Hand-over note: tracked bomb disposal robot with an arm

I spent the day with a regional police bomb squad. Their technicians still walk up to suspect bags to place an X-ray set. They want a portable robot to do it. We build to order, one squad at a time, about 30 a year.

**Getting there**
- Pass a 700 mm doorway; the chassis must turn round on a 1.2 m stair landing.
- Climb 35 degree stairs with 180 mm risers.
- 3 km/h on hard ground.

**Handling**
- Pick up 4 kg from the floor, 1.5 m ahead of the main chassis.
- Carry 15 kg within 1 m of the arm's base.
- Grip objects up to 140 mm wide with 250 N. Nothing may drop or sag if power or radio fails.
- Show the operator the view ahead, behind, at the grip and from above.

**Their X-ray set**
- Source: 5.5 kg, handle 20 mm thick, 215 mm above the floor.
- Panel: 510 x 480 x 30 mm, 4.5 kg, handle 20 mm thick, 562 mm up.
- The robot carries both together and sets them down with 0.9 m clear between them.

**General**
- Their accessories clamp to MIL-STD-1913 rails; they want these on the deck.
- 25.2 V lithium packs to suit their chargers, two hours on a charge.
- IP65: rain, mud, hosing down.
- 59 kg in all, with the X-ray set and a 1 kg bag in the grip.
- Works cost up to 40,000 euros each. There is little money for tooling, as every squad asks for changes.

The designer's answer:

**Stairs, a landing and 3 km/h**

The landing and the stairs pull against each other. To roll up a 180 mm riser, wheels would have to be well over 360 mm across, which would raise the whole robot, so it climbs on tracks. To bridge steps it wants to be long. A fixed track frame with its end axles 924 mm apart would be 1,102 mm long and 370 mm wide over the tracks. It would sweep a 1,162 mm circle, which leaves 19 mm on each side of the landing, too little to steer by camera. So I keep the axles 588 mm apart and put a pair of swinging flippers on the front axle, 336 mm from axle to idler. Raised, they add next to nothing to the turning circle.

The tracks run on 32-tooth pulleys with 14 mm pitch, 448 mm per turn. At 90 rpm that is 2.4 km/h, too slow. A 40-tooth pulley would just reach 3 km/h, but it would raise the robot by 18 mm on stairs too and cost a fifth of the pull there. Instead, four 210 mm wheels go on hexagons outside the tracks, each held by one hand screw. They give 660 mm per turn, or 3.6 km/h, and lift the tracks 16 mm off the floor. For stairs they come off.

Each side has a 14.4 N m gearmotor and a 13:17 chain, about 18 N m at the axle. On tracks both sides push with 2 x 18 / 0.0713 = 505 N. A 52 kg robot on 35 degrees needs 52 x 9.81 x sin 35 = 293 N. With the X-ray set and bag it needs 371 N, and the belts' friction on their slide rails comes on top. The motors are 165 mm long and would meet in the middle of the hull, so one sits high and forward of its axle and the other low and further forward. Each small sprocket runs on its own bearing on the motor bracket, so the chain doesn't bend the gearhead's shaft.

The flippers must lift the front: half of 52 kg at 336 mm is 86 N m, against 120 N m rated. Weight further forward adds to this and has to be worked out.

**Two metres of arm**

Upper arm 670 mm, forearm 915 mm and 382 mm from wrist to grip make 1,967 mm. I put the stretched arm's own moment at about 150 N m; 4 kg adds 4 x 9.81 x 1.967 = 77. The shoulder therefore holds 227 N m.

A motor in line with the joint would stick out sideways by its 115 mm length. I lay it in the arm's tube instead, which needs a right-angle stage. A worm gear alone would do that, but 280 N m on a 64 mm wheel is 8,750 N at the teeth, far too much for an 8 mm bronze face. So a fast three-start worm only turns the corner, and a strain wave gear behind it carries the load. The wheel then sees 280 / 160 / 0.65 = 2.7 N m, or 84 N. A 150 W motor gives 0.18 x 21.3 x 160 x 0.47 = 288 N m, and the gear set is rated for 281 N m mean.

Complete bought actuators of this size would save drawing work, but four of them would eat too far into 40,000 euros. One gearbox design in two sizes serves four axes: size 32 at shoulder and elbow, size 25 at flippers and turret. The turret is set to 60 N m; swinging the loaded arm across a 15 degree slope takes 227 x sin 15 = 59, too close on an estimate. Its motor gives 0.085 x 21.3 x 100 x 0.47 = 85 N m, so the setting must go up. The wrist has a size 17 set, rated 51 N m mean and 70 N m peak.

The links are drawn 6061 tube, sawn and drilled. The upper one is 70 x 1.5 mm, with a section modulus of 5,400 mm³. Eight screw holes take a fifth of it. The worst load, 248 N m at the elbow with 15 kg, gives about 57 MPa, and some 170 MPa at a hole's edge, against a yield of 240 MPa. Fatigue there has to be worked out. The cheeks that take the shaft hexagons are 7075.

**A grip that holds without power**

One worm stands between two 30-tooth bronze wheels and closes both fingers. The gearmotor gives 4.5 x 30 x 0.45 = 61 N m, half for each finger; on a 100 mm link that is 300 N. Parallelogram links keep the pads parallel up to 160 mm. The single-start worm and the 190:1 gearhead hold the grip. Tracks, flippers, turret, the other arm joints and the camera head have spring brakes, which close when the relays drop. Without them the head may sag; they make each of its two servos 12 mm longer and 60 g heavier. A gearmotor and a 2:1 spur pair roll the gripper, and a slip ring lets it turn endlessly.

**The X-ray frame**

A 35 mm tube joins two legs, and a cradle clamps over each unit's handle. The legs slide in collars to set height and aim. The gripper takes the frame by a block that is slid to the balance point. The set weighs about 13 kg that way.

**What 30 a year allows**

No casting pattern pays, and each squad wants changes. Hull, deck and gearbox housings are milled from 6061, with hull walls of 2.5 mm, thicker at the axles, and a floor left 14 mm thick under the motor brackets. Shafts, hubs and gearbox covers are turned. Track frames, shelf and flat covers are laser-cut 5052. Pulleys and slide rails are acetal, which needs no grease in mud. Hoods and board carriers are sintered PA12, since their odd shapes need no tool. Only the tracks and flipper belts get moulds: nitrile rubber, cured round an endless aramid sleeve. Such a belt doesn't stretch, so the rear axle housings have a spigot 1.5 mm off centre, and turning the housing hole by hole tensions the track.

The covers that centre the strain wave gears need a fit of 0.006 mm. As h5 in H6 can leave up to 0.037 mm, both must be gauged and paired, and it is the dearest tolerance on the robot.

I buy motors, strain wave sets, throated worm wheels, bearings, seals, chains, tyres, cells, radios, cameras and the two camera-head servos.

**Wires and supply**

Two 25.2 V, 9 Ah packs sit inside the track loops, each with a lifting handle. The left one feeds the tracks and the right one the joints, so a stalled track can't starve the arm. Power, CAN and one video pair go through a slip ring under the turret and then inside the tubes. Outside, each bundle has a closed jacket or conduit on which its glands seal. Loops hang at shoulder, elbow and wrist.

**Building and mending it**

The four large gearboxes are built on the bench. A throated wheel can't slide into mesh, so the worm is screwed in through it. Flipper drive, axles, motors and chains go into the hull, then the boards, then the deck on its foam gasket. Running gear, turret and arm follow. The upper tube is bonded at the shoulder but only screwed at the elbow, so both motors and their driver slide out there. Inner tube, wrist, hand and their drivers draw out of the forearm as one module.

**Check against the note**

- Doorway: met, 596 mm on wheels, 538 mm over the bare hubs. The X-ray frame, about 1.5 m long, must go through end-on; to be tested.
- Landing: met for the chassis, a 996 mm circle with flippers raised.
- Stairs: the pull covers the loaded slope, 505 N against 371 N; belt friction has to be worked out, and climbing tested.
- Speed: met on wheels, 3.6 km/h. On tracks it is 2.4 km/h.
- 4 kg from the floor: reach met, 1.69 m ahead of the wheels with the grip 100 mm up. The flippers must be set down ahead, or the robot tips over its front axle. The controller must block such reaches until they are down; its software isn't in the model yet. With a lighter hull and a heavier wrist, the balance over the flipper tips and the load on the flippers' 120 N m drive have to be worked out for this reach.
- 15 kg within 1 m: missed with the hand level. Shoulder and elbow hold it; the elbow has most to carry with the forearm level, 15 x 9.81 x 1.297 = 191 N m for the load and about 57 for the forearm, against 280. The wrist doesn't hold it continuously with the hand level: about 62 N m is over its mean rating and under its peak. Carried loads should hang from a lowered hand. To meet the note, the wrist needs a larger strain wave set and motor, both good for 62 N m continuously; what their weight adds at elbow, shoulder and turret has to be worked out. The flippers must be down here too.
- Grip: met, 160 mm and 300 N. Holding without power is to be tested, on the camera head too, and so is that the relays drop when the radio fails. If the worm creeps, the jaw motor needs a brake.
- Views: met, with cameras front, rear, over the gripper, at the elbow and on the post. They share one video link, so the operator sees one picture at a time.
- X-ray set: spacing met, 1.0 m even past the hand screws. Carrying it with the hand level asks about 54 N m of the wrist, a little over its mean rating, so that is missed until the larger wrist set is in, and then to be tested.
- Rails: met, two of 560 mm. Turret and shelf take up most of that: about 125 mm of each stays free between them, and more with the shelf off.
- Supply: met, 25.2 V. Two hours allows 9 / 2 = 4.5 A from each pack; to be tested.
- IP65: to be tested, once the covers of hand and camera head have gaskets, which the model lacks.
- Mass: missed. I add up about 66 kg against 59; the robot alone is about 52. Gearboxes shared between axes cost weight. The robot must lose 7 kg and whatever the wrist gains; what gearboxes sized for each axis would save has to be worked out.
- Cost: not costed, which must be done before release. The shared gearbox design, stock tube and the absence of casting tools serve it.

Three weak spots remain. Sideways there is no single safe radius, as the arm is a third of the robot's mass, so the controller has to work out the centre of mass from the joint angles, the slope and the load, and stop any move at which the righting moment would fall under 1.25 times the tipping moment. The shoulder's cable loop flexes on 15 mm where 18 is usual, and must be laid wider. The tilt servo's lead bends on 7 mm where 9 is usual; the head arm needs a deeper cable way.

**A wrist too weak for the X-ray set**

The model that follows still has the size 17 wrist and all its weight. No robot goes to a squad before the wrist is changed, the excess weight is off and the controller's stop is proven with the flippers up, ahead and to both sides.

design.py (build123d, millimetres) builds the pieces and their assembly, and ends with product, the parts list, where each made piece names the folder of its shop programs. Part 1 of 6:

FILE: design.py
"""Portable tracked bomb disposal robot with flippers and a five-axis arm, beside its X-ray frame."""

import math
from collections import defaultdict
from contextlib import contextmanager
from functools import cache
from types import SimpleNamespace

from build123d import *


# ---------------------------------------------------------------- sizes

# Axes and pose
WHEELBASE, AXLE_Z, FLIPPER_L = 588, 105, 336
FRONT_X, REAR_X = WHEELBASE / 2, -WHEELBASE / 2
TURRET_X, TURRET_Z, SHOULDER_Z = 147, 238, 433
UPPER_L, FORE_L, HAND_Y = 670, 915, 65
UPPER_LEAN, FORE_DROOP, HAND_DROOP, HAND_ROLL = 5, 25, 6, 40
POST_LEAN, HEAD_PAN, HEAD_TILT = 15, 17, 28

# Fits and metric screws
SLIP, EASY, GLUE_GAP, PRINT_GAP, BACKLASH = 0.04, 0.1, 0.1, 0.5, 0.08  # play of turned, milled, bonded and printed fits; backlash in modules
PRESS, LIGHT_PRESS, GUIDE, SEAT = 0.011, 0.009, 0.012, 0.012  # at ball bearings: m5 shafts, those up to 10 mm, g6 shafts, M7 bores
SNUG = 0.006  # h5 spigots in H6 bores, both gauged, which centre the strain wave gears
PITCH = {2.5: 0.45, 3: 0.5, 4: 0.7, 5: 0.8, 6: 1, 8: 1.25}
CLEAR = {2.5: 2.9, 3: 3.4, 4: 4.5, 5: 5.5, 6: 6.6, 8: 9}
CAP_HEAD = {2.5: 4.5, 3: 5.5, 4: 7, 5: 8.5, 6: 10, 8: 13}
COUNTERBORE = {3: 6.2, 4: 7.5, 5: 9, 6: 10.5, 8: 13.5}
BUTTON_HEAD = {3: (5.7, 1.65), 4: (7.6, 2.2), 5: (9.5, 2.75), 6: (10.5, 3.3)}
KEYS = {8: (2, 1.2, 1), 12: (4, 2.5, 1.8), 20: (6, 3.5, 2.8)}  # DIN 6885 by shaft: width, depth in shaft, depth in hub
CIRCLIPS = {20: (19, 1.2, 1.3), 25: (23.9, 1.2, 1.3), 40: (37.5, 1.75, 1.85)}  # DIN 471: groove, thickness, groove width
CIRCLIP_FORMS = {20: (4, 2.6, 2, 4, 3.6), 25: (4.4, 3, 2, 4, 4.2), 40: (6, 4.4, 2.5, 5, 5.6)}  # lug, back, plier hole, lug width, gap
GLANDS = {8: (1.25, 11, 15), 12: (1.5, 14, 19)}  # pitch, spanner, height
LOCK_NUTS = {8: (11, 2.8), 12: (15, 2.8), 16: (19, 2.5), 20: (24, 3), 35: (40, 4)}  # spanner, height
GLAND_THREAD, JACKET_D, CONDUIT_D, DOWEL_D, DOWEL_DEPTH = 6, 4.8, 7.6, 6, 10

# Hull and deck
HULL_REAR, HULL_FRONT, HULL_WAIST = -335, 355, -249
HULL_Y, TAIL_Y, HULL_WALL, HULL_PAD, HULL_SKIN = 145, 110, 2.5, 9, 2
BELLY_Z, PAD_Z, RIM_Z, DECK_Z, SUMP_Z = 70, 84, 165, 195, 55
KEEL_BEVEL, DECK_BEVEL = 12, 22
GASKET_T, GASKET_GAP, GASKET_STOP, DECK_SEAT = 3, 2, 7.5, 4.5
POCKET_R, BOSS_R = 10.5, 6.5
BOSS_Y = HULL_Y - BOSS_R
TRUSS_X, TRUSS_SCREW_Z, TRUSS_T = (-215, -65, 85, 235), 77, 4
TOP_RAIL_X, TOP_RAIL_Z = (85, 160), 143
BATTERY_X, BATTERY_Z, BATTERY_L, BATTERY_H, BATTERY_T, BATTERY_BACK = -41, 124, 198, 78, 46, 2
BATTERY_SCREW_X, BATTERY_PLUG_X, BATTERY_LID, CELL_HALF, CELL_T = 93, 62, 3, 86, BATTERY_T - 5
BATTERY_LID_SCREWS = [(x, y) for x in (-BATTERY_SCREW_X, BATTERY_SCREW_X) for y in (-28, 28)]
HANDLE_SPAN, HANDLE_D, HANDLE_H, HANDLE_R, HANDLE_UP, HANDLE_WASHER = 126, 8, 26, 12, 21, (4.3, 12, 1.6)
HANDLE_FEET = [(s * HANDLE_SPAN / 2, HANDLE_UP) for s in (-1, 1)]
SIDE_BOSSES = sorted({*TRUSS_X, *TOP_RAIL_X, BATTERY_X - BATTERY_SCREW_X, BATTERY_X + BATTERY_SCREW_X})
END_BOSSES = [(HULL_REAR + BOSS_R, y) for y in (-48, 48)] + [(HULL_FRONT - BOSS_R, y) for y in (-54, 54, 108)]
DECK_SCREWS = [(x, s * BOSS_Y) for x in (-215, -65, 52, 160, 235) for s in (-1, 1)] + END_BOSSES
AXLE_SEAT, AXLE_PCD, AXLE_FLANGE, AXLE_FLANGE_T, AXLE_THROW = 48, 60, 70, 15, 1.5
AXLE_SCREWS, NOSE_SCREWS, NOSE_PCD, SEAT_CORD, SEAT_RECESS = 7, 4, 58, 1.5, 1.2
NOSE_BEARINGS, PEDESTAL_HALF, PEDESTAL_Y = (74, HULL_Y - 10), 25, (72, 83)
REAR_CAMERA_AT, FRONT_CAMERA_AT, CAMERA_D, CAMERA_HEAD, CAMERA_L = (0, 138), (-102, 140), 35, 50, 77
SWITCH_AT, SWITCH_D = (-75, 147), 16
AERIALS = [(-120, 128), (-120, -128), (77, -128)]
AERIAL_POST_H, AERIAL_THREAD = 72, (22, 1)
TRAY_SCREWS = [(x, s * 100) for x in (-120, 165) for s in (-1, 1)]
TRAY_T, STANDOFF_H, STANDOFF_SHANK = 1.5, 8, 4.2
BRIDGE_X, BRIDGE_Y, BRIDGE_H = (-116, -24), -8, 54
DECK_SOCKET, DECK_HOLE = (-70, -20), 64
FOOT_SCREWS = [(x, 54) for x in (-30, 30)]  # flipper gearbox feet, from the front axle

# Running gear: 14 mm round-tooth belts, ISO 606 06B chains
BELT_PITCH, PULLEY_TEETH, PULLEY_D, BELT_W, BELT_BACK = 14, 32, 137, 25, 5
TOOTH_R, TOOTH_AT, LUG_TOP, RIB_W = 4.5, 68, 89, 4
BELT_INSIDE = TOOTH_AT - TOOTH_R
CORD_R, CORD_T, CORD_W = BELT_PITCH * PULLEY_TEETH / 2 / math.pi, 1, 20  # the cords lie on the pitch line
TRACK_LUGS, FLIPPER_LUGS = 36, 25
TRACK_Y, FLIPPER_Y, WHEEL_Y = 172.5, 202.5, 258
PULLEY_WEB, PULLEY_BORE, PULLEY_PCD, PULLEY_SCREWS, HUB_FLANGE = 6, 44, 55, 6, 66
HUB_Y, HUB_L, WHEEL_HEX, WHEEL_SEAT_Y, STAR_L, WHEEL_THREAD, HUB_THREAD_L = 161, 108, 40, 250, 20.5, (36, 1.5), 17
WHEEL_D, WHEEL_W, RIM_D, RIM_PCD, TYRE_WALL, KNOBS = 210, 80, 148, 112, 2.8, 28
SPOKES = 5
FLIPPER_ARM_Y, FLIPPER_PLATE_T, FLIPPER_GAP = 149, 3, 27
FLIPPER_BOLTS = [(128, -16), (128, 16), (152, 0)]
FLIPPER_RAIL_X, FLIPPER_RAIL_Z, FLIPPER_HALF = (130, 168, 206, 244), 54, 70
FLIPPER_LUG_SCREWS = [(228, 35), (243, 33), (258, 31)]
TRUSS_MID, SKID_HALF, SKID_T, SKID_X = sum(TRUSS_X) / 4, 200, 6, (-185, -62, 62, 185)
SKID_TOP, SKID_SINK, SKID_W = AXLE_Z - BELT_INSIDE + 0.5 + SKID_T, 0.5, BELT_W + 1
GUIDE_T, GUIDE_H, GUIDE_X = 3, 14.5, range(-170, 171, 68)
AXLE_BEARINGS, HUB_BEARINGS, STUB_END = (106, 137), (HUB_Y, 215), 222.2
CHAIN_PITCH, ROLLER_D, CHAIN_INSIDE, CHAIN_W, CHAIN_H = 9.525, 6.35, 5.72, 12.5, 8.2
PINION_TEETH, SPROCKET_TEETH, SPROCKET_T, CHAIN_Y = 13, 17, 5.3, 92
SPROCKET_Y, PINION_L, PINION_HUB, PINION_SCREW_Z, PINION_BEARING = CHAIN_Y - SPROCKET_T / 2, 28, 20, 18, "6803"
CHAINS = {1: (34, 164), -1: (42, 118)}  # by side: links, height of the motor
BRACKET_Y, BRACKET_T, BRACKET_HALF, BRACKET_HEEL, BRACKET_FOOT = 78, 6, 34, 44, 8
BRACKET_SCREW_X, BRACKET_SCREW_Y = 26, (51, 70)

# Every arm joint but the wrist roll, and the flippers: motor, a fast three-start worm stage that only turns the corner, and a strain wave gear that carries the load.
# The gear sets are measured from the seat of the circular spline toward the flexspline's hub. BIG drives flippers and turret, ARM shoulder and elbow;
# proud is how much further the longer flexspline sets the cross shaft's driven end
WORM_M, WORM_STARTS, WHEEL_WEB, END_FLOAT, SHIM_T = 1, 3, 3, 0.2, 0.2
BIG = SimpleNamespace(size=25, ring_d=85, ring_t=10, pcd=75, screw=4, first=0, cup_d=62, length=34, hub_d=42, hub_bore=25, hub_t=4, hub_pcd=33, hub_screws=12,
                      collar_d=48, collar_z=-3.5, spigot=35, wheel_pcd=41.5, bearing="6705", places=(-12.5, 5.5), grams=(205, 65, 150),
                      ratio=100, ratings=(140, 204),  # permitted mean and repeated peak torque
                      teeth=64, face=8, rim=56, wheel_grams=96, worm_at=(38, -8), worm_bearing="688", worm_places=(-30, 25), motor_x=106,
                      cap_screws=[(-13, 0), (13, 0)], cap_screw=4, end=-44, drum=92, seat=-0.5, proud=0)
ARM = SimpleNamespace(**vars(BIG) | dict(size=32, ring_d=110, ring_t=14, pcd=100, screw=5, cup_d=81, length=42, hub_d=46, hub_t=5,
                                         collar_z=-4.5, places=(-9.5, 8.5), grams=(430, 130, 330), ratio=160, ratings=(281, 484),
                                         worm_at=(38, -12), worm_places=(-30, 17), end=-54, drum=114, seat=-3.5, proud=5))
WRIST = SimpleNamespace(size=17, ring_d=60, ring_t=6.5, pcd=54, screw=3, first=11.25, cup_d=43, length=26.5, hub_d=28, hub_bore=12, hub_t=2.3, hub_pcd=20, hub_screws=6,
                        collar_d=34, collar_z=-7, spigot=23, wheel_pcd=29, bearing="6702", places=(-14, 2), grams=(70, 20, 60),
                        ratio=100, ratings=(51, 70),
                        teeth=44, face=6, rim=37, wheel_grams=41, worm_at=(30, 3), worm_bearing="698", worm_places=(-27, 38), motor_x=90,
                        cap_screws=[(-11, 8), (11, -8)], cap_screw=3, end=-31)
GEARS = {gear.size: gear for gear in (BIG, ARM, WRIST)}
COUPLING_D, COUPLING_HUB, COUPLING_GAP, STUB_D, STUB_L, STUB_PILOT, STUB_PCD = 14, 7, 8, 6, 18, 15, 22

# Large gearboxes of flipper, turret, shoulder and elbow
DRUM_D, DRUM_BORE, DRUM_HALF, COVER_T, COVER_PCD, COVER_SCREWS = BIG.drum, 68, 34, 6, 83, 8
TUBE_A, BLOCK_HALF, DRUM_STEP, COVER_SPIGOT, COVER_HUB = 44, 18, -22, 3, 7
COLLAR_D, COLLAR_X, COLLAR_FLOOR, COLLAR_END, COLLAR_SCREW_X = 76, 57, 63, 104, 96
COLLAR_ANGLES, UPPER_ANGLES = (45, 135, 225, 315), range(0, 360, 45)
PORT_AT = (53, 26.5)
SHAFT_HEX, SHAFT_BORE, CHEEK_Y, CHEEK_T, SLEEVE_L = 21, 14, 41, 14, 29.6
DRIVE_HEX, HEX_R, DRIVE_Z, DRIVE_BEARING_Z, BOSS_D, SPACER_L = 34, 3.2, 47, 35, 58, 14
FOOT_T, FOOT_ANGLES = 5, (22.5, 45, 135, 157.5, 180)
FLIPPER_TILT, CAN_L, CARRIER_DROP = 9, 158, 13
UPPER_D, TUBE_WALL = 70, 1.5

# Wrist gearbox, and the slow worm gear of the jaws
SMALL_M, SMALL_TEETH, SMALL_A, SMALL_FACE = 1.5, 30, 30, 12
THRUST, THRUST_WASHER, THRUST_AT, JAW_SHIM = (8, 21, 7.5), 2.75, 16, 0.5  # AXK 0821 between two LS 0821, at each end of the worm
SMALL_BEARING_AT, SMALL_KEY, SMALL_END, SMALL_COUPLING_L, JAW_MOTOR_X, JAW_SCREW_SEAT = THRUST_AT + THRUST[2] + JAW_SHIM, (37, 10), 43, 30, 64, 24.5
JAW_JOURNAL, BUSH_D, BUSH_PRESS, BUSH_PLAY = 12, 14, 0.03, 0.08  # pressing closes a bush by 0.025, which leaves 0.055 of play
WRIST_D, WRIST_BORE, WRIST_HALF, WRIST_SPLINE_Z, WRIST_HEX = 64, 48, 20, -7, 13
WRIST_BLOCK, WRIST_TAIL = 15, -43.5
WRIST_COLLAR_X, WRIST_FLOOR, WRIST_COLLAR_END, WRIST_SCREW_X = 43, 47, 100, 80
WRIST_FLANGE_PCD, WRIST_COLLAR_D = 36, 60

# Deck rails (MIL-STD-1913), shelf, turret
RAIL_Y, RAIL_X, RAIL_L, RAIL_H, RAIL_PITCH, RAIL_SLOT = 98, -290, 560, 9.5, 10, 5.3
RAIL_SECTION = [(7.8, 0), (7.8, 3.6), (10.6, 6.4), (10.6, 6.9), (8, RAIL_H)]
RAIL_SCREWS = (10, 130, 280, 340, 500, 550)
CLAMP_L, CLAMP_FACE, CLAMP_BOLT_X, CLAMP_BOLT_Z, CLAMP_SCREW_Z = 28, 8, 8, 30, 15
SHELF_CLAMPS, TURRET_CLAMPS = (-253, -160), (20, 243)
SHELF_X, SHELF_Z, SHELF_T, SHELF_DROP = (-270, -122), 247, 2, 31
SHELF_HOLES = [(x + s * CLAMP_BOLT_X, DECK_Z + CLAMP_BOLT_Z - SHELF_Z, CLEAR[5]) for x in SHELF_CLAMPS for s in (-1, 1)] + [(-220, -19, 10), (-192, -19, 10)]
FRAME_T, HEAD_T, HEAD_SCREWS, HEAD_DOWELS = 6, 10, (-18, 0, 18), (-32, 32)
SLEW = (35, 95, 15)
SLEW_PCD, SLEW_TRACK, SLEW_VEE = 45, 66, 4.24
YOKE_Z, YOKE_T, YOKE_SCREWS, YOKE_DOWELS = 299, 18, (-10, 10), (-24, 24)
YOKE_COLLAR, HEAD_D, SHIELD_T, RING_Z, RING_L = 56, 102, 1.5, 62, 30
CAP_PCD, CAP_SCREWS = 70, 12
SOCKET_L, PLUG_REACH, PLUG_Z = 12, 24, 14

# Forearm, measured from the elbow axis
FORE_UP, FORE_D, INNER_D, INNER_X, STEP_X = WRIST.worm_at[0], 65, 55, 625, 681
BUSH_X, BUSH_SCREW_X, BUSH_ANGLES = 606, 674, (-50, 0, 50)  # on the forearm's left side
STEP_COLLAR_L, FORE_END, STEP_SEAL_X, STEP_STOP = 46, 655, 658.5, 666  # inside the collar
ROOT_D, ROOT_FLAT, HORN_T, PEAR_T = 73, 39, 5, 2
ROOT_X, ROOT_BLOCK, ROOT_END, ROOT_SCREW_X, ROOT_GLAND_X = 118, 150, 216, 166, 200
ROOT_SCREWS = [(x, FORE_UP + z) for x in (125, 143) for z in (-29, 29)]
ROOT_PORT = (22, FORE_UP + 6)
POST_FOOT, HORN_AT, HORN_PCD, HORN_SCREWS = (120, 88), (52, 86), 26, 6
PEAR = [(0, 0, 45), (128, -3, 22), (138, 55, 12)]
PEAR_SCREWS = [(-39, 0), (-26, 29), (-26, -29), (6, 39), (6, -38), (48, 46), (48, -31), (88, 53), (88, -24), (128, -17), (144, 30), (27, -35), (68, -28), (108, -21)]
BAND_X, BUMPER_X, OUTLET_X, OUTLET_Y = 357, 244, 790, (-9, 9)
FORE_BOARDS_X = (426, 538)
BOX_X, BOX_Y, BOX_Z, BOX_MID = (-55, 35), (57, 114), (-18, 92), 88
BOX_SCREWS = [(-22, 8), (22, 8), (0, 26)]
BOX_LID_SCREWS = [(x, z) for x in (-48, 28) for z in (-11, 85)]
BOX_BOARD_AT, BOX_BOARD_Y, BOX_INLET_X, BOX_WALL, BOX_FLOOR, BOX_GAP = (-16, 48), 67, 12, 3, 6, 2
BOX_PORTS = [(24, 12, CONDUIT_D), (46, 8, 3.4), (68, 8, 2.4)]  # height, thread, cable
LAMP_D, LAMP_Z, BACK_CAMERA_AT = 42, 118, (26, 183)

# Hand, measured from the wrist axis
HAND_TAIL, HAND_REAR, HAND_FLANGE, HAND_PLATE_X, HAND_PLATE_T, HAND_HALF, HAND_TOP = -82, -40, 2.5, 36, 5, 30, 54
HAND_SCREWS = [(y, z) for y in (-24, 24) for z in (-24, 48)]
HAND_PORTS = [(-20, -12), (-2, -12)]
ROLL_M, ROLL_PINION, ROLL_GEAR = 1, 22, 44
ROLL_A = ROLL_M * (ROLL_PINION + ROLL_GEAR) / 2
ROLL_BLOCK, ROLL_DOWELS, ROLL_DOWEL = 69, [(-25, 30), (25, 30)], (4, 7)
ROLL_BEARINGS, ROLL_FACE, ROLL_GEAR_X, SPINDLE_X, SPINDLE_FLOOR, SPINDLE_END = (72, 122), 133, 50, 46, 67, 212
FLANGE_SCREWS = [(y, z) for y in (-23.5, 23.5) for z in (-8.5, 8.5)]  # on a 50 mm circle
PALM_X, PALM_L, PALM_HALF, PALM_PLATE = 217, 65, 13, 3
DRIVE_PIVOT, GUIDE_PIVOT, LINK_L, LINK_T, LINK_Z, JAW_GAP = (34, SMALL_A), (12, 55), 100, 4, 17, 16
PALM_SCREWS = [(x, s * y) for x, y in ((5, 38), (35, 59), (59, 44)) for s in (-1, 1)]
PALM_CAP_SCREWS, PALM_CAP_T = (-16, 16), 6
PALM_DOWELS, PALM_DOWEL = [(6, -46.5), (6, 46.5)], 5
JAW_OPENING, JAW_PHASE = 160, 90 / SMALL_TEETH  # both wheels stand a quarter pitch off, as one thread meets them on opposite sides
JAW_HEX, LINK_HEX, FINGER_L, PAD_W, PAD_T = 13, 10, 77, 16, 2
HOOD_SCREWS, HOOD_PORT, HOOD_FRONT, HOOD_TILT = [(-8, -11), (-8, 11)], (18, 13), 72, 12
HOOD_POSTS, HOOD_GAP = [(50, -15), (50, 15)], 0.8
HOOD_EYES = [(40, 22), (16, 18)]  # camera and lamp: height, diameter
HOOD_HALF, HOOD_LID_T, HOOD_LID_SCREWS = 21, 1.5, [(32, 53), (67, 50), (63, 29), (58, 9), (29, 22)]

# Camera post and head, measured along the post from its foot
POST_D, KNUCKLE_Z, PAN_Z, TILT_Z = 30, 272, 338, 502
SERVO_D, SERVO_L, SERVO_OUT, SERVO_PCD, SERVO_OUT_PCD = 60, 46, 49, 48, 30
CASE_X, CASE_Y, CASE_Z, CASE_PLATE = (-82, 52), 42, 41, 2
CASE_SCREWS = [(y, z) for y in (-37, 37) for z in (-36, 36)]
CASE_RIB_END, CASE_RIB_SCREWS = -48, [(37, 0), (0, 36), (-37, 0), (0, -36)]
ZOOM_SCREWS = [(-30, 0), (20, 0)]
ARM_T, TONGUE, TILT_AT, TILT_SERVO_TURN = 12, 11, (38, 30), 38
ARM_COVER_SCREWS = [(10, 28), (-28, 10), (-32, -44), (-6, -54), (-41, -72), (-16, -80), (-52, -107), (-24, -107)]
ARM_COVER_RING = (20, 6, 30, (15, -19))

# Boards: length, width
BOARD_T = 1.6
BOARDS = {"Controller board": (150, 100), "Traction board": (104, 60), "Axis board": (104, 46), "Junction board": (60, 56)}
BOARD_EDGE, TRACK_FUSE_AT = 4.5, (-47, 34)
BUS = ["+24V", "GND", "CANH", "CANL", "VIDEO", "VRET"]
MOTOR_LEADS = ["M1", "+24X", "BRAKE", "M2", "+5V", "GND", "ENCA", "ENCB"]
TRAY_BOARDS = {"Controller board": (-38, 62), "Traction board": (-58, -58), "Axis board": (100, 85)}
RADIOS, RADIO_SIZE, RADIO_SCREW = [(55, -85), (120, -85)], (46, 60, 16), 35

# X-ray frame
XRAY_AT, XRAY_TURN, XRAY_SPAN, XRAY_BAR_Z, XRAY_TOP, XRAY_D = (1792, -188), -7, 1275, 888, 975, 35
SOURCE_HANDLE_Z, DETECTOR_HANDLE_Z, DETECTOR_SIZE, XRAY_HANDLE = 215, 562, (510, 480, 30), 20
GRIP_BLOCK_Y, TEE_SOCKET, TEE_SCREW, CRADLE_SOCKET, CRADLE_KNOBS = 1020, 24, -32, 24, (-XRAY_HANDLE / 2 - 4, 40)
CRADLE_SCREWS, GRIP_SCREWS = [(-29, 84), (29, 84)], [(30, -27), (30, 27)]
STRAP_L, GRIP_X, CRADLE_FACE, SOURCE_TURN = 190, 382, 21, 24

# Bought units
BEARINGS = {  # bore, outside, width, grams
    "688": (8, 16, 5, 4), "698": (8, 19, 6, 7), "608": (8, 22, 7, 12), "6800": (10, 19, 5, 5), "6901": (12, 24, 6, 11), "6702": (15, 21, 4, 4), "6803": (17, 26, 5, 8),
    "6804": (20, 32, 7, 18), "6904": (20, 37, 9, 37), "6004": (20, 42, 12, 69), "6705": (25, 32, 4, 7), "6905": (25, 42, 9, 42), "6808": (40, 52, 7, 33)}
MOTORS = {  # diameter, length, watts, rated N m at 7000 rpm, grams
    "Arm": (38, 115, 150, 0.18, 570), "Joint": (35, 115, 120, 0.135, 470), "Turret": (30, 92, 70, 0.085, 350), "Wrist": (30, 86, 60, 0.08, 330)}
GEARMOTORS = {  # gearhead diameter, length over all, gearhead length, motor diameter, motor length, watts, ratio, rated N m, rpm, grams
    "Traction": (42, 165, 70, 45, 73, 250, 66, 14.4, 118, 1200), "Roll": (32, 114, 50, 30, 42, 30, 318, 8, 21, 450), "Jaw": (32, 100, 44, 30, 42, 30, 190, 4.5, 36, 400)}
MOTOR_PCD = {42: 35, 32: 26}
MOTOR_FACE = {42: (28, 12, 4), 32: (20, 8, 3)}  # pilot, shaft, thread
MOTOR_SHAFT = {42: (40, 20), 32: (20, 14)}  # length, key

X, Y, Z = Vector(1, 0, 0), Vector(0, 1, 0), Vector(0, 0, 1)


# ---------------------------------------------------------------- sketches and features

def polar(r, angle, about=(0, 0)):
    return about[0] + r * math.cos(math.radians(angle)), about[1] + r * math.sin(math.radians(angle))


def ring_of(pcd, count, start=0, about=(0, 0)):
    return [polar(pcd / 2, start + 360 * k / count, about) for k in range(count)]


def face_of(arcs):
    """A sketch through (start, middle or None, end) arcs, which straight lines join."""
    edges = []
    for (a, mid, b), (following, _, _) in zip(arcs, arcs[1:] + arcs[:1]):
        if mid is not None:
            edges.append(Edge.make_three_point_arc(a, mid, b))
        if (following - b).length > 1e-6:
            edges.append(Edge.make_line(b, following))
    face = Face(Wire(edges))
    return Sketch([face if face.normal_at().Z > 0 else -face])


def outline(points, radius=0):
    """A polygon with round corners; a third number on a point is its own radius."""
    arcs = []
    for before, here, after in zip(points[-1:] + points[:-1], points, points[1:] + points[:1]):
        p, r = Vector(*here[:2]), here[2] if len(here) > 2 else radius
        u, v = (Vector(*before[:2]) - p).normalized(), (Vector(*after[:2]) - p).normalized()
        half = math.radians(u.get_angle(v)) / 2
        leg = r / math.tan(half)
        arcs.append((p + u * leg, p + (u + v).normalized() * (r / math.sin(half) - r) if r else None, p + v * leg))
    return face_of(arcs)


def wrap(circles):
    """The outline of a band drawn anticlockwise round circles (x, y, r)."""
    normals = [math.degrees(math.atan2(b[1] - a[1], b[0] - a[0]) - math.acos((a[2] - b[2]) / math.dist(a[:2], b[:2]))) for a, b in zip(circles, circles[1:] + circles[:1])]
    return face_of([tuple(Vector(*polar(c[2], start + (end - start) % 360 * f, c)) for f in (0, 0.5, 1)) for c, start, end in zip(circles, normals[-1:] + normals[:-1], normals)])


def rect(u0, u1, v0, v1, radius=0):
    return outline([(u0, v0), (u1, v0), (u1, v1), (u0, v1)], radius)


def disc(d, at=(0, 0)):
    return Sketch([Face(Wire.make_circle(d / 2, Plane((*at, 0))))])


def oblong(a, b, width):
    return wrap([(*a, width / 2), (*b, width / 2)])


def hexagon(flats, radius=0):
    return outline(ring_of(flats / math.cos(math.pi / 6), 6), radius)


def both_sides(half):
    """Points of an outline from its half at positive v."""
    return half + [(p[0], -p[1], *p[2:]) for p in half[::-1]]


def blended(sketch, radius):
    """The sketch with every sharp corner rounded."""
    face = sketch.face()
    ways = lambda v: [e.tangent_at(t) for e in face.edges() for t in (0, 1) if (e.position_at(t) - Vector(v)).length < 1e-5]
    return Sketch([face.fillet_2d(radius, [v for v in face.vertices() if abs(ways(v)[0].dot(ways(v)[1])) < 0.9999])])


def spot(way, level, point):
    """A point of a face square to that axis: (y, z) across x, (x, z) across y, (x, y) across z."""
    u, v = point
    return Vector(level, u, v) if way.X else Vector(u, level, v) if way.Y else Vector(u, v, level)


def facing(at, way):
    """A place at that point whose z looks along way."""
    way = Vector(way)
    return Plane(at, x_dir=X if abs(way.X) < 1e-9 else Y if abs(way.Y) < 1e-9 else Z, z_dir=way).location


def pad(sketch, way, start, end, mode=Mode.ADD):
    plane = Plane.YZ.offset(start) if way.X else Plane.XZ.offset(-start) if way.Y else Plane.XY.offset(start)
    faces = [plane * f for s in (sketch if isinstance(sketch, list) else [sketch]) for f in s.faces()]
    extrude(faces, amount=end - start, dir=way, mode=mode)


def pocket(sketch, way, start, end):
    pad(sketch, way, start, end, Mode.SUBTRACT)


def turned(points, edge=0.4, place=Location(), mode=Mode.ADD):
    """Revolves (diameter, z) points about z, with a chamfer on each square outer corner."""
    corners, section = [Vector(d / 2, z) for d, z in points], []
    sense = sum(a.cross(b).Z for a, b in zip(corners, corners[1:] + corners[:1]))
    for a, p, b in zip(corners[-1:] + corners[:-1], corners, corners[1:] + corners[:1]):
        u, v = p - a, b - p
        broken = edge and p.X > 0 and u.cross(v).Z * sense > 0 and abs(u.dot(v)) < 1e-9 and min(u.length, v.length) > 3.2 * edge
        section += [p - u.normalized() * edge, p + v.normalized() * edge] if broken else [p]
    revolve(place * (Plane.XZ * outline([(p.X, p.Y) for p in section]).face()), Axis.Z.located(place), mode=mode)


def stepped(start, *steps):
    """Points of a stepped shaft or bore: from z = start, each (diameter, z where it ends)."""
    return [p for (d, end), z in zip(steps, [start] + [s[1] for s in steps]) for p in ((d, z), (d, end))]


def shaft(outside, bore=None, edge=0.4, place=Location()):
    turned(outside + (bore or [(0, outside[0][1]), (0, outside[-1][1])])[::-1], edge, place)


def bush(bore, d, start, end, edge=0.4, place=Location()):
    turned([(bore, start), (d, start), (d, end), (bore, end)], edge, place)


def drill(way, level, points, d, depth, lead=0):
    """Holes from the face that looks along way, with a lead-in chamfer if asked for."""
    with Locations(*[facing(spot(way, level, p), way) for p in points]):
        Cylinder(d / 2, depth, align=(Align.CENTER, Align.CENTER, Align.MAX), mode=Mode.SUBTRACT)
        if lead:
            Cone(d / 2, d / 2 + lead, lead, align=(Align.CENTER, Align.CENTER, Align.MAX), mode=Mode.SUBTRACT)


def tap(way, level, points, m, depth):
    """Blind threads, with the core hole running two pitches further."""
    drill(way, level, points, m, depth)
    drill(way, level, points, round(m - PITCH[m] + 0.01, 1), depth + 2 * PITCH[m])


def dowel_holes(way, level, points, d=DOWEL_D, depth=DOWEL_DEPTH):
    """Blind, with the drill's point at the bottom."""
    drill(way, level, points, d, depth + 1)
    with Locations(*[facing(spot(way, level, p) - way * (depth + 1), -way) for p in points]):
        Cone(d / 2 - 0.1, 0, 0.3 * d - 0.1, align=(Align.CENTER, Align.CENTER, Align.MIN), mode=Mode.SUBTRACT)


def counterbore(way, level, points, m, depth, sink):
    drill(way, level, points, CLEAR[m], depth)
    drill(way, level, points, COUNTERBORE[m], sink)


def countersink(way, level, points, m, depth):
    drill(way, level, points, CLEAR[m], depth, (2.24 * m - CLEAR[m]) / 2)


def radial_holes(place, outside, angles, d, depth):
    """Holes toward the z axis of that place."""
    with Locations(*[place * Rot(0, 0, a) * Pos(outside / 2, 0, 0) * Rot(0, 90, 0) for a in angles]):
        Cylinder(d / 2, depth, align=(Align.CENTER, Align.CENTER, Align.MAX), mode=Mode.SUBTRACT)


def key_seat(d, middle, length):
    width, depth, _ = KEYS[d]
    pocket(oblong((0, middle - (length - width) / 2), (0, middle + (length - width) / 2), width), X, d / 2 - depth, d / 2)


def keyway(d, start, end):
    width, _, depth = KEYS[d]
    pocket(rect(0, d / 2 + depth, -width / 2, width / 2), Z, start, end)


def hex_flats(flats, start, end, radius=0):
    pocket(disc(2 * flats) - hexagon(flats - SLIP, radius), Z, start, end)


def clip_groove(d, face, way):
    """The DIN 471 groove for a circlip that bears on z = face and lies on that side of it."""
    groove, _, width = CIRCLIPS[d]
    pocket(disc(d + 0.2) - disc(groove), Z, face, face + way * width)


def pitch_radius(module, teeth):
    return module * teeth / 2


def gear_teeth(module, teeth, start, end):
    """An involute gear of 20 degrees, with a tooth on +x."""
    r, pressure = pitch_radius(module, teeth), math.radians(20)
    base, root, tip = r * math.cos(pressure), r - 1.25 * module, r + module
    involute = lambda a: math.tan(a) - a
    half = lambda q: math.degrees(math.pi / 2 / teeth - BACKLASH * module / 2 / r + involute(pressure) - involute(math.acos(min(base / q, 1))))
    low = max(base, root)
    radii, arcs = (low, (low + tip) / 2, tip), []
    for k in range(teeth):
        a = 360 * k / teeth
        rise, fall = (tuple(Vector(*polar(q, a + s * half(q))) for q in radii[::-s]) for s in (-1, 1))
        foot = lambda s: [(Vector(*polar(root, a + s * half(root))), None, Vector(*polar(root, a + s * half(root))))] * (low > root)
        arcs += foot(-1) + [rise, fall] + foot(1)
    pad(face_of(arcs), Z, start, end)


def throated_teeth(module, teeth, centres, starts, face):
    """A worm wheel as a hob of its worm's size leaves it, so that the two touch along lines; a tooth stands on +x in its middle plane."""
    r = pitch_radius(module, teeth)
    worm = centres - r
    clear_of = lambda radius, z: centres - math.sqrt(max(radius ** 2 - z ** 2, 0))

    def flank(q, z, s):
        """The angle to which the thread sweeps that side of a gap, at radius q and height z."""
        reach, swept = math.acos(clear_of(worm + 1.25 * module, z) / q), []
        for a in (reach * k / 60 for k in range(-60, 61)):
            y = centres - q * math.cos(a)
            thread = s * (math.pi * module / 4 - (math.hypot(y, z) - worm) * math.tan(math.radians(20))) + starts * module / 2 * math.atan2(z, y)
            swept.append(s * (a + (thread - q * math.sin(a)) / r))
        return s * math.degrees(max(swept))

    sections = []
    for z in (face * k / 6 for k in range(-3, 4)):
        root, tip = clear_of(worm + 1.2 * module, z), min(clear_of(worm - module, z), r + 1.4 * module)
        gap = [[(q, flank(q, z, s)) for q in (root, (root + tip) / 2, tip)[::s]] for s in (-1, 1)]
        sections.append(Pos(0, 0, z) * face_of([tuple(Vector(*polar(q, a + 360 * (k + 0.5) / teeth)) for q, a in side) for k in range(teeth) for side in gap]).face())
    loft(sections, clean=False)


def worm_form(module, teeth, centres, starts=1):
    """Lead, root and tip radius, and the groove's width at the root, of a ZA worm to DIN 3975."""
    r, pitch = centres - pitch_radius(module, teeth), math.pi * module
    return starts * pitch, round(r - 1.2 * module, 2), round(r + module, 2), round(pitch / 2 + BACKLASH * module - 2.4 * module * math.tan(math.radians(20)), 1)


def worm_groove(form, turns, starts=1):
    """Cuts right-handed grooves, of which one passes +x at z = 0."""
    lead, root, tip, width = form
    mouth = width / 2 + (tip + 0.3 - root) * math.tan(math.radians(20))
    section = Plane.XZ * outline([(root, -width / 2), (tip + 0.3, -mouth), (tip + 0.3, mouth), (root, width / 2)]).face()
    groove = Solid.sweep(section, Wire([Edge.make_helix(lead, lead, root)]), is_frenet=True)
    for k in range(-turns * starts, (turns - 1) * starts + 1):
        add(Pos(0, 0, k * lead / starts) * groove, mode=Mode.SUBTRACT, clean=False)


def sprocket_radius(teeth):
    return CHAIN_PITCH / 2 / math.sin(math.pi / teeth)


def chain_centres(links):
    """The distance between axle and motor at which a chain of so many links is taut."""
    centres = 100
    for _ in range(20):
        a = math.asin((sprocket_radius(SPROCKET_TEETH) - sprocket_radius(PINION_TEETH)) / centres)
        centres = (links - SPROCKET_TEETH * (0.5 + a / math.pi) - PINION_TEETH * (0.5 - a / math.pi)) * CHAIN_PITCH / 2 / math.cos(a)
    return centres, math.degrees(a)


def chain_slope(side):
    links, z = CHAINS[side]
    return -side * math.degrees(math.asin((z - AXLE_Z) / chain_centres(links)[0]))


def chain_pins(side):
    """The pins, clockwise from where the chain leaves the axle's sprocket. The axle stands with its pulley's grooves on the track's teeth."""
    links = CHAINS[side][0]
    (centres, a), big, small = chain_centres(links), sprocket_radius(SPROCKET_TEETH), sprocket_radius(PINION_TEETH)
    run, turn = centres * math.cos(math.radians(a)) / CHAIN_PITCH, PINION_TEETH * (0.5 - a / 180)
    lead = (chain_slope(side) + 90 - a + 360 / SPROCKET_TEETH) % (360 / PULLEY_TEETH) * SPROCKET_TEETH / 360
    return [polar(s * CHAIN_PITCH, -a, polar(big, 90 - a)) if s < run
            else polar(small, 90 - a - (s - run) * 360 / PINION_TEETH, (centres, 0)) if s < run + turn
            else polar((s - run - turn) * CHAIN_PITCH, 180 + a, polar(small, a - 90, (centres, 0))) if s < 2 * run + turn
            else polar(big, a - 90 - (s - 2 * run - turn) * 360 / SPROCKET_TEETH) for s in (k + lead for k in range(links))]


def traction_x(side):
    links, z = CHAINS[side]
    return REAR_X + math.sqrt(chain_centres(links)[0] ** 2 - (z - AXLE_Z) ** 2)


def board_holes(name, about=(0, 0)):
    length, width = BOARDS[name]
    return [(about[0] + a * (length / 2 - BOARD_EDGE), about[1] + b * (width / 2 - BOARD_EDGE)) for a in (-1, 1) for b in (-1, 1)]


# ---------------------------------------------------------------- hull

def hull_plan():
    return outline(both_sides([(HULL_REAR, TAIL_Y, 6), (HULL_WAIST, TAIL_Y, POCKET_R), (HULL_WAIST, HULL_Y, 13.5), (HULL_FRONT, HULL_Y, 13.5)]))


def hull_room(pads=HULL_PAD):
    """The opening: thin walls, thicker at the axles, with a boss at each screw."""
    rear, waist, front, side = HULL_REAR + HULL_WALL, HULL_WAIST + HULL_WALL, HULL_FRONT - HULL_WALL, HULL_Y - HULL_WALL
    nose = [(TRUSS_X[-1], side, 0), (TRUSS_X[-1], HULL_Y - pads, 0)] * (pads > HULL_WALL)
    room = outline(both_sides([(rear, TAIL_Y - pads), (waist, TAIL_Y - pads, 13.5), (waist, side), *nose, (front, HULL_Y - pads)]), POCKET_R)
    bosses = [(x, s * BOSS_Y) for x in SIDE_BOSSES for s in (-1, 1)] + END_BOSSES
    return blended(room - [Pos(*p) * Rot(0, 0, math.copysign(90, p[1]) if abs(p[1]) == BOSS_Y else 180 * (p[0] < 0)) * disc(2 * BOSS_R) for p in bosses], POCKET_R)


def bracket_screws(side):
    return [(traction_x(side) + s * BRACKET_SCREW_X, side * y) for s in (-1, 1) for y in BRACKET_SCREW_Y]


def motor_bed(side):
    """The floor keeps its full depth from a motor's bracket to the side wall, which takes the chain's pull."""
    x = round(traction_x(side))
    return rect(x - BRACKET_HALF - 1, x + BRACKET_HALF + 1, side * (BRACKET_HEEL - 2), side * HULL_Y)


@cache
def make_hull():
    foot_screws = [(FRONT_X + x, s * y) for x, y in FOOT_SCREWS for s in (-1, 1)]
    with BuildPart() as hull:
        pad(hull_plan(), Z, BELLY_Z, RIM_Z)
        pad(rect(FRONT_X - 42, FRONT_X + 42, -45, 45, 13.5), Z, SUMP_Z, BELLY_Z)  # sump of the flipper gearbox
        for x, s in ((HULL_REAR, 1), (HULL_FRONT, -1)):
            pocket(outline([(x, BELLY_Z), (x + s * KEEL_BEVEL, BELLY_Z), (x, BELLY_Z + KEEL_BEVEL)]), Y, -HULL_Y, HULL_Y)
        pocket(hull_room(), Z, PAD_Z, RIM_Z)
        # The floor is thinned between the pads that take screws and the cross rib that takes the flippers' torque
        ledge, nose, waist = HULL_Y - 2 * BOSS_R, FRONT_X - 39, HULL_WAIST + HULL_WALL
        floor = outline(both_sides([(HULL_REAR + 14, TAIL_Y - HULL_PAD), (waist, TAIL_Y - HULL_PAD, 13.5), (waist, ledge), (nose - 14, ledge)]), POCKET_R)
        beds = [motor_bed(1), motor_bed(-1), rect(traction_x(-1), TRAY_SCREWS[0][0] + 12, -HULL_Y, TRAY_SCREWS[0][1] + 7)]
        pocket(blended(floor - beds, POCKET_R) - [disc(14, p) for p in TRAY_SCREWS[1:]], Z, BELLY_Z + HULL_SKIN, PAD_Z)
        bays = [rect(a + BOSS_R, b - BOSS_R, s * 110, s * (HULL_Y - HULL_WALL), POCKET_R) for a, b in zip(SIDE_BOSSES[2:], SIDE_BOSSES[3:]) if b - a > 40 for s in (-1, 1)]
        pocket(bays + [rect(nose - 6, HULL_FRONT - 14, -47, 47, POCKET_R)], Z, BELLY_Z + HULL_SKIN, PAD_Z)
        pocket(rect(FRONT_X - 21, FRONT_X + 21, 30, 61, POCKET_R), Z, PAD_Z - 3, PAD_Z)
        pocket(rect(nose, FRONT_X + 39, -42, 42, POCKET_R), Z, SUMP_Z + HULL_SKIN, PAD_Z)
        tap(Z, PAD_Z, TRAY_SCREWS, 4, 8)
        tap(Z, PAD_Z, bracket_screws(1) + bracket_screws(-1) + foot_screws, 5, 9)
        tap(Z, RIM_Z, DECK_SCREWS, 4, 10)
        for s in (-1, 1):
            # A pedestal for the front half axle's inner bearing, bored in line with the seat in the wall
            pad(rect(FRONT_X - PEDESTAL_HALF, FRONT_X + PEDESTAL_HALF, s * PEDESTAL_Y[0], s * PEDESTAL_Y[1]), Z, PAD_Z, AXLE_Z + PEDESTAL_HALF)
            drill(s * Y, s * HULL_Y, [(FRONT_X, AXLE_Z)], BEARINGS["6905"][1] + 2, HULL_Y - PEDESTAL_Y[1])
            drill(s * Y, s * PEDESTAL_Y[1], [(FRONT_X, AXLE_Z)], BEARINGS["6905"][1], PEDESTAL_Y[1] - NOSE_BEARINGS[0] + EASY)
            drill(s * Y, s * PEDESTAL_Y[1], [(FRONT_X, AXLE_Z)], 37, PEDESTAL_Y[1] - PEDESTAL_Y[0])
            for y, axle, screws in ((TAIL_Y, (REAR_X, AXLE_Z + AXLE_THROW), (AXLE_PCD, AXLE_SCREWS, 90)), (HULL_Y, (FRONT_X, AXLE_Z), (NOSE_PCD, NOSE_SCREWS, 45))):
                drill(s * Y, s * y, [axle], AXLE_SEAT + 4, SEAT_RECESS)  # for an O-ring
                drill(s * Y, s * (y - SEAT_RECESS), [axle], AXLE_SEAT, 2 * BOSS_R - SEAT_RECESS, 0.3)
                tap(s * Y, s * y, ring_of(*screws, axle), 4, 6.1)
            tap(s * Y, s * HULL_Y, [(x, TRUSS_SCREW_Z) for x in TRUSS_X] + [(x, TOP_RAIL_Z) for x in TOP_RAIL_X]
                + [(BATTERY_X + a * BATTERY_SCREW_X, BATTERY_Z) for a in (-1, 1)], 5, 8.5)
            drill(s * Y, s * HULL_Y, [(BATTERY_X - s * BATTERY_PLUG_X, BATTERY_Z)], 20, HULL_WALL)
        for way, x, at in ((-X, HULL_REAR, REAR_CAMERA_AT), (X, HULL_FRONT, FRONT_CAMERA_AT)):
            drill(way, x, [at], CAMERA_D + 0.5, HULL_WALL)
        drill(-X, HULL_REAR, [SWITCH_AT], SWITCH_D + 0.5, HULL_WALL)
    return hull.part


@cache
def make_deck():
    under, ceiling = RIM_Z + GASKET_GAP, DECK_Z - HULL_SKIN
    rail_screws = [(RAIL_X + x, s * RAIL_Y) for x in RAIL_SCREWS for s in (-1, 1)]
    waist, side, tail = HULL_WAIST + HULL_WALL, HULL_Y - HULL_WALL, TAIL_Y - HULL_WALL

    def room(end):
        plan = outline(both_sides([(HULL_REAR + end, tail), (waist, tail, 13), (waist, side, POCKET_R), (HULL_FRONT - end, side, 11)]), 7.5)
        bosses = [disc(2 * BOSS_R, p) for p in DECK_SCREWS if end == HULL_WALL or p not in END_BOSSES]
        return blended(plan - bosses - [oblong(p, (p[0], 2 * p[1]), 11) for p in rail_screws[:2]], 7.5)

    with BuildPart() as deck:
        pad(hull_plan(), Z, under, DECK_Z)
        for x, s in ((HULL_REAR, 1), (HULL_FRONT, -1)):
            pocket(outline([(x, DECK_Z), (x + s * DECK_BEVEL, DECK_Z), (x, DECK_Z - DECK_BEVEL)]), Y, -HULL_Y, HULL_Y)
        # Hollowed from below, round the screws' bosses and the four ribs that carry the turret's clamps
        pocket(room(HULL_WALL), Z, under, DECK_Z - DECK_BEVEL)
        pocket(room(14), Z, under, DECK_Z - 12)
        bays = room(DECK_BEVEL + 2) - [disc(11, p) for p in rail_screws[2:]] - [rect(x - 1.5, x + 1.5, -HULL_Y, HULL_Y) for x, _ in rail_screws[4::2]]
        pocket([blended(bay, 7.5) for bay in bays.faces()], Z, under, ceiling)
        pad([disc(GASKET_STOP, p) for p in DECK_SCREWS], Z, RIM_Z, under)  # these seat on the hull and set the gasket's squeeze
        counterbore(Z, DECK_Z, DECK_SCREWS, 4, DECK_Z - RIM_Z, DECK_Z - RIM_Z - DECK_SEAT)
        tap(Z, DECK_Z, rail_screws, 4, 8)
        drill(Z, DECK_Z, [(TURRET_X, 0)], DECK_HOLE, HULL_SKIN)
        drill(Z, DECK_Z, AERIALS, 12.4, HULL_SKIN)
        drill(Z, DECK_Z, [DECK_SOCKET], 20.2, HULL_SKIN)
    return deck.part


@cache
def make_deck_gasket():  # closed-cell foam, stuck to the hull's rim and squeezed by a third
    with BuildPart() as gasket:
        pad(hull_plan() - hull_room(), Z, 0, GASKET_T)
        drill(Z, GASKET_T, DECK_SCREWS, GASKET_STOP + 0.5, GASKET_T)
    return gasket.part


@cache
def make_tray():
    with BuildPart() as tray:
        pad(outline(both_sides([(-127, 126), (175, 126), (175, 42), (42, 42)]), 6), Z, 0, TRAY_T)
        for name, (x, y) in TRAY_BOARDS.items():
            length, width = BOARDS[name]
            drill(Z, TRAY_T, board_holes(name, (x, y)), STANDOFF_SHANK, TRAY_T)
            pocket(rect(x - length / 2 + 14, x + length / 2 - 14, y - width / 2 + 10, y + width / 2 - 10, 6), Z, 0, TRAY_T)
        drill(Z, TRAY_T, [(x, y + s * RADIO_SCREW) for x, y in RADIOS for s in (-1, 1)], STANDOFF_SHANK, TRAY_T)
        drill(Z, TRAY_T, TRAY_SCREWS, CLEAR[4], TRAY_T)
        drill(Z, TRAY_T, [(x, BRIDGE_Y) for x in BRIDGE_X], 3.2, TRAY_T)
    return tray.part


@cache
def make_tie_bridge():  # the leads that cross the hull are tied to it
    start, stop = BRIDGE_X
    with BuildPart() as bridge:
        pad(rect(start - 5, stop + 5, TRAY_T, BRIDGE_H) - rect(start + 4, stop - 4, -10, BRIDGE_H - 5, 6), Y, -7, 7)
        pocket([rect(x - 1.75, x + 0.75, -3, 3) for x in range(start + 14, stop, 9)][:-1], Z, BRIDGE_H - 12, BRIDGE_H)
        drill(-Z, TRAY_T, [(x, 0) for x in BRIDGE_X], 2.3, 10)
    return bridge.part


def bare_board(name, pegs=()):
    length, width = BOARDS[name]
    with BuildPart() as board:
        pad(rect(-length / 2, length / 2, -width / 2, width / 2), Z, 0, BOARD_T)
        drill(Z, BOARD_T, board_holes(name), 3.2, BOARD_T)
        if pegs:
            drill(Z, BOARD_T, pegs, 2.4, BOARD_T)
    return board.part


@cache
def make_controller_board():
    return bare_board("Controller board", [TRACK_FUSE_AT])


@cache
def make_traction_board():
    return bare_board("Traction board")


@cache
def make_axis_board():
    return bare_board("Axis board")


@cache
def make_junction_board():
    return bare_board("Junction board")


def battery_plan():
    return rect(-BATTERY_L / 2, BATTERY_L / 2, -BATTERY_H / 2, BATTERY_H / 2, 9)


@cache
def make_battery_case():
    rim = BATTERY_T - BATTERY_LID
    with BuildPart() as case:
        pad(battery_plan(), Z, -BATTERY_BACK, rim)
        pocket(rect(-CELL_HALF, CELL_HALF, -BATTERY_H / 2 + 2, BATTERY_H / 2 - 2, 7.5), Z, 0, rim)
        drill(Z, rim, [(s * BATTERY_SCREW_X, 0) for s in (-1, 1)], CLEAR[5], rim + BATTERY_BACK)
        drill(Z, 0, [(BATTERY_PLUG_X, 0)], 25, BATTERY_BACK)
        tap(Z, rim, BATTERY_LID_SCREWS, 3, 8)
    return case.part


@cache
def make_battery_lid():
    """Carries the handle, and is bolted to the hull through the case: the robot can be lifted by it."""
    with BuildPart() as lid:
        pad(battery_plan(), Z, 0, BATTERY_LID)
        drill(Z, BATTERY_LID, [(s * BATTERY_SCREW_X, 0) for s in (-1, 1)], CLEAR[5], BATTERY_LID)
        drill(Z, BATTERY_LID, BATTERY_LID_SCREWS, CLEAR[3], BATTERY_LID)
        countersink(-Z, 0, HANDLE_FEET, 4, BATTERY_LID)
    return lid.part


@cache
def make_battery_handle():
    with BuildPart() as handle:
        with BuildLine():
            FilletPolyline((-HANDLE_SPAN / 2, 0, 0), (-HANDLE_SPAN / 2, 0, HANDLE_H), (HANDLE_SPAN / 2, 0, HANDLE_H), (HANDLE_SPAN / 2, 0, 0), radius=HANDLE_R)
        with BuildSketch(Plane((-HANDLE_SPAN / 2, 0, 0))):
            Circle(HANDLE_D / 2)
        sweep()
        tap(-Z, 0, [(s * HANDLE_SPAN / 2, 0) for s in (-1, 1)], 4, 8.5)
    return handle.part


@cache
def make_aerial_post():
    with BuildPart() as post:
        shaft(stepped(-9, (12, -HULL_SKIN), (10, 0), (26, AERIAL_POST_H - 4), (28, AERIAL_POST_H)),
              stepped(-9, (0, 4), (21, AERIAL_POST_H - 14), (AERIAL_THREAD[0], AERIAL_POST_H)))
        drill(-Z, -9, [(0, 0)], 7, 13)
    return post.part

# ---------------------------------------------------------------- running gear

def motor_bracket(side):
    """The sprocket runs on a ball bearing on its hollow nose, in the chain's plane, so the gearhead's shaft only passes torque.."""
    height, heel, seat = CHAINS[side][1] - PAD_Z, BRACKET_HEEL - BRACKET_Y, SPROCKET_Y - BRACKET_Y
    (journal, _, width, _), (pilot, stub, m), axis = BEARINGS[PINION_BEARING], MOTOR_FACE[42], (0, height)
    side_view = [(BRACKET_HALF, 0), (BRACKET_HALF, BRACKET_FOOT), (22, height + 23, 12)]
    with BuildPart() as bracket:
        pad(outline(side_view + [(-p[0], *p[1:]) for p in side_view[::-1]]), Y, 0, BRACKET_T)
        pad(rect(-BRACKET_HALF, BRACKET_HALF, heel, 0), Z, 0, BRACKET_FOOT)
        if side > 0:  # a hollow column under the high motor
            column = [(19, 0), (19, BRACKET_FOOT), (12, BRACKET_FOOT, 5.5), (15, height - 24, 5)]
            pad(outline(column + [(-p[0], *p[1:]) for p in column[::-1]]) - rect(-9, 9, BRACKET_FOOT, height - 28, 5.5), Y, heel, 0)
        shaft(stepped(BRACKET_T, (journal + 2, seat), (journal - GUIDE, seat + width)), edge=0, place=facing((0, 0, height), Y))
        drill(-Y, 0, [axis], pilot, 2.2)
        drill(-Y, 0, [axis], stub + 0.5, seat + width)
        countersink(Y, BRACKET_T, ring_of(MOTOR_PCD[42], 4, 45, axis), m, BRACKET_T)
        slots = [(s * BRACKET_SCREW_X, y - BRACKET_Y) for s in (-1, 1) for y in BRACKET_SCREW_Y]
        pocket([oblong((x - 2, y), (x + 2, y), CLEAR[5]) for x, y in slots], Z, 0, BRACKET_FOOT)  # to tension the chain
    return bracket.part


@cache
def make_high_motor_bracket():
    return motor_bracket(1)


@cache
def make_low_motor_bracket():
    return motor_bracket(-1)


def sprocket_teeth(teeth):
    """ISO 606 06B teeth with a gap on +x."""
    r, seat, arcs = sprocket_radius(teeth), ROLLER_D / 2 + 0.06, []
    for k in range(teeth):
        a = 360 * k / teeth
        tips = [Vector(*polar(r + 2.5, a + s * (180 / teeth - math.degrees(0.5 / r)))) for s in (-1, 1)]
        arcs += [(tips[0], None, tips[0]), tuple(Vector(*polar(seat, a + 180 + turn, polar(r, a))) for turn in (60, 0, -60)), (tips[1], None, tips[1])]
    pad(face_of(arcs), Z, 0, SPROCKET_T)


@cache
def make_motor_sprocket():
    _, seat, width, _ = BEARINGS[PINION_BEARING]
    with BuildPart() as sprocket:
        sprocket_teeth(PINION_TEETH)
        shaft(stepped(0, (29.5, width + 4), (PINION_HUB, PINION_L)), edge=0)
        drill(Z, PINION_L, [(0, 0)], 12, PINION_L, 0.4)
        drill(-Z, 0, [(0, 0)], seat - SEAT, width, 0.3)
        drill(-Z, 0, [(0, 0)], seat - 3, width + 1)
        keyway(12, 0, PINION_L)
        radial_holes(Pos(0, 0, PINION_SCREW_Z), PINION_HUB, [180], 3, 5)
    return sprocket.part


@cache
def make_axle_sprocket():
    length = AXLE_BEARINGS[0] - SPROCKET_Y
    with BuildPart() as sprocket:
        sprocket_teeth(SPROCKET_TEETH)
        shaft(stepped(0, (31, length - 1), (26, length)), edge=0)
        drill(Z, length, [(0, 0)], 20, length, 0.4)
        keyway(20, 0, length)
    return sprocket.part


@cache
def make_axle_housing():
    """Its spigot is eccentric: turning the housing hole by hole tensions the track."""
    inner, outer = (y - TAIL_Y for y in AXLE_BEARINGS)
    with BuildPart() as housing:
        shaft(stepped(inner, (44.5, 0), (AXLE_FLANGE, AXLE_FLANGE_T)) + [(48, 34), (48, outer + 19)], stepped(inner, (42, inner + 12), (37, outer), (42, outer + 19)))
        pad(disc(AXLE_SEAT - EASY, (0, AXLE_THROW)) - disc(43), Z, inner, 0)
        screws, beyond = (ring_of(d, AXLE_SCREWS, 90, (0, AXLE_THROW)) for d in (AXLE_PCD, AXLE_FLANGE + 10))
        pocket([oblong(a, b, 8) for a, b in zip(screws, beyond)], Z, AXLE_FLANGE_T, 34)
        drill(Z, AXLE_FLANGE_T, screws, CLEAR[4], AXLE_FLANGE_T)
    return housing.part


@cache
def make_rear_axle():  # z counts from the hull's middle
    with BuildPart() as axle:
        shaft(stepped(CHAIN_Y - 7, (20 - SLIP, AXLE_BEARINGS[0]), (20 + PRESS, AXLE_BEARINGS[1] + 12), (25, HUB_Y), (20 - SLIP, HUB_Y + 30)))
        clip_groove(20, SPROCKET_Y, -1)
        key_seat(20, CHAIN_Y + 7, 12)
        key_seat(20, HUB_Y + 15, 20)
        tap(Z, HUB_Y + 30, [(0, 0)], 6, 12)
    return axle.part


@cache
def make_nose_carrier():
    with BuildPart() as carrier:
        shaft(stepped(-10, (AXLE_SEAT - SLIP, 0), (AXLE_FLANGE, 3)), stepped(-10, (42, -1), (35, 3)))
        countersink(Z, 3, ring_of(NOSE_PCD, NOSE_SCREWS, 45), 4, 3)
    return carrier.part


@cache
def make_flipper_shaft():  # its body stands between two bearings; z counts from the hull's middle
    start = CHEEK_Y + CHEEK_T + 1
    with BuildPart() as half:
        shaft(stepped(start, (24.9, NOSE_BEARINGS[0] - 1), (25 + PRESS, PEDESTAL_Y[1]), (28, NOSE_BEARINGS[1]), (25 + PRESS, FLIPPER_ARM_Y + 10), (20 - GUIDE, STUB_END)))
        drill(-Z, start, [(0, 0)], 12, 70)
        hex_flats(SHAFT_HEX, start, CHEEK_Y + 30)
        hex_flats(SHAFT_HEX, FLIPPER_ARM_Y, FLIPPER_ARM_Y + 10)
        tap(Z, STUB_END, [(0, 0)], 6, 12)
    return half.part


@cache
def make_shaft_sleeve():
    with BuildPart() as sleeve:
        shaft(stepped(0, (31, SLEEVE_L)))
        pocket(hexagon(SHAFT_HEX), Z, 0, SLEEVE_L)
    return sleeve.part


@cache
def make_drive_sleeve():  # joins the cross shaft's large hexagon to the left half shaft; z counts from the hull's middle
    start, floor, end = DRIVE_Z, CHEEK_Y + CHEEK_T + 0.5, CHEEK_Y + SLEEVE_L
    with BuildPart() as sleeve:
        shaft(stepped(start, (45, floor + 4), (31, end)))
        pocket(hexagon(DRIVE_HEX, HEX_R), Z, start, floor)
        pocket(hexagon(SHAFT_HEX), Z, floor, end)
    return sleeve.part


def hub_body(flanges, waist, bore):
    """A hub with its pulley flanges, the wheel's hexagon and the thread for the wheel screw; z counts from the hull's middle."""
    steps, end = [s for z in flanges for s in ((PULLEY_BORE - SLIP, z), (HUB_FLANGE, z + 6))], HUB_Y + HUB_L
    shaft(stepped(HUB_Y, *steps, (PULLEY_BORE - SLIP, waist), (39, WHEEL_SEAT_Y - 4), (PULLEY_BORE - SLIP, end)),
          stepped(HUB_Y, *bore, (WHEEL_THREAD[0] - WHEEL_THREAD[1], end - HUB_THREAD_L), (WHEEL_THREAD[0], end)))
    hex_flats(WHEEL_HEX, WHEEL_SEAT_Y, end)
    for z in flanges:
        drill(Z, z + 6, ring_of(PULLEY_PCD, PULLEY_SCREWS), 4, 6)


@cache
def make_rear_hub():
    with BuildPart() as hub:
        hub_body([TRACK_Y + PULLEY_WEB / 2], TRACK_Y + 11, [(0, HUB_Y + 30)])
        drill(-Z, HUB_Y, [(0, 0)], 20, 30, 0.4)
        keyway(20, HUB_Y, HUB_Y + 30)
    return hub.part


@cache
def make_front_hub():
    with BuildPart() as hub:
        hub_body([TRACK_Y + PULLEY_WEB / 2, FLIPPER_Y - PULLEY_WEB / 2 - 6], FLIPPER_Y + 4,
                 [(32 - SEAT, HUB_BEARINGS[0] + 7), (29, HUB_BEARINGS[1]), (32 - SEAT, HUB_BEARINGS[1] + 7)])
    return hub.part


@cache
def make_pulley():
    half, web = BELT_W / 2, PULLEY_WEB / 2
    with BuildPart() as pulley:
        shaft(stepped(-half, (PULLEY_D, -RIB_W / 2 - 0.5), (2 * BELT_INSIDE - 2, RIB_W / 2 + 0.5), (PULLEY_D, half)),
              stepped(-half, (120, -web), (PULLEY_BORE, web), (120, half)), edge=0)
        pocket([disc(2 * TOOTH_R + 0.6, p) for p in ring_of(2 * TOOTH_AT, PULLEY_TEETH)], Z, -half, half)
        pocket([wrap([(*polar(39, a), 6), (*polar(50, a - 15), 6), (*polar(50, a + 15), 6)]) for a in range(18, 360, 360 // SPOKES)], Z, -web, web)
        drill(Z, web, ring_of(PULLEY_PCD, PULLEY_SCREWS), CLEAR[4], PULLEY_WEB)
    return pulley.part
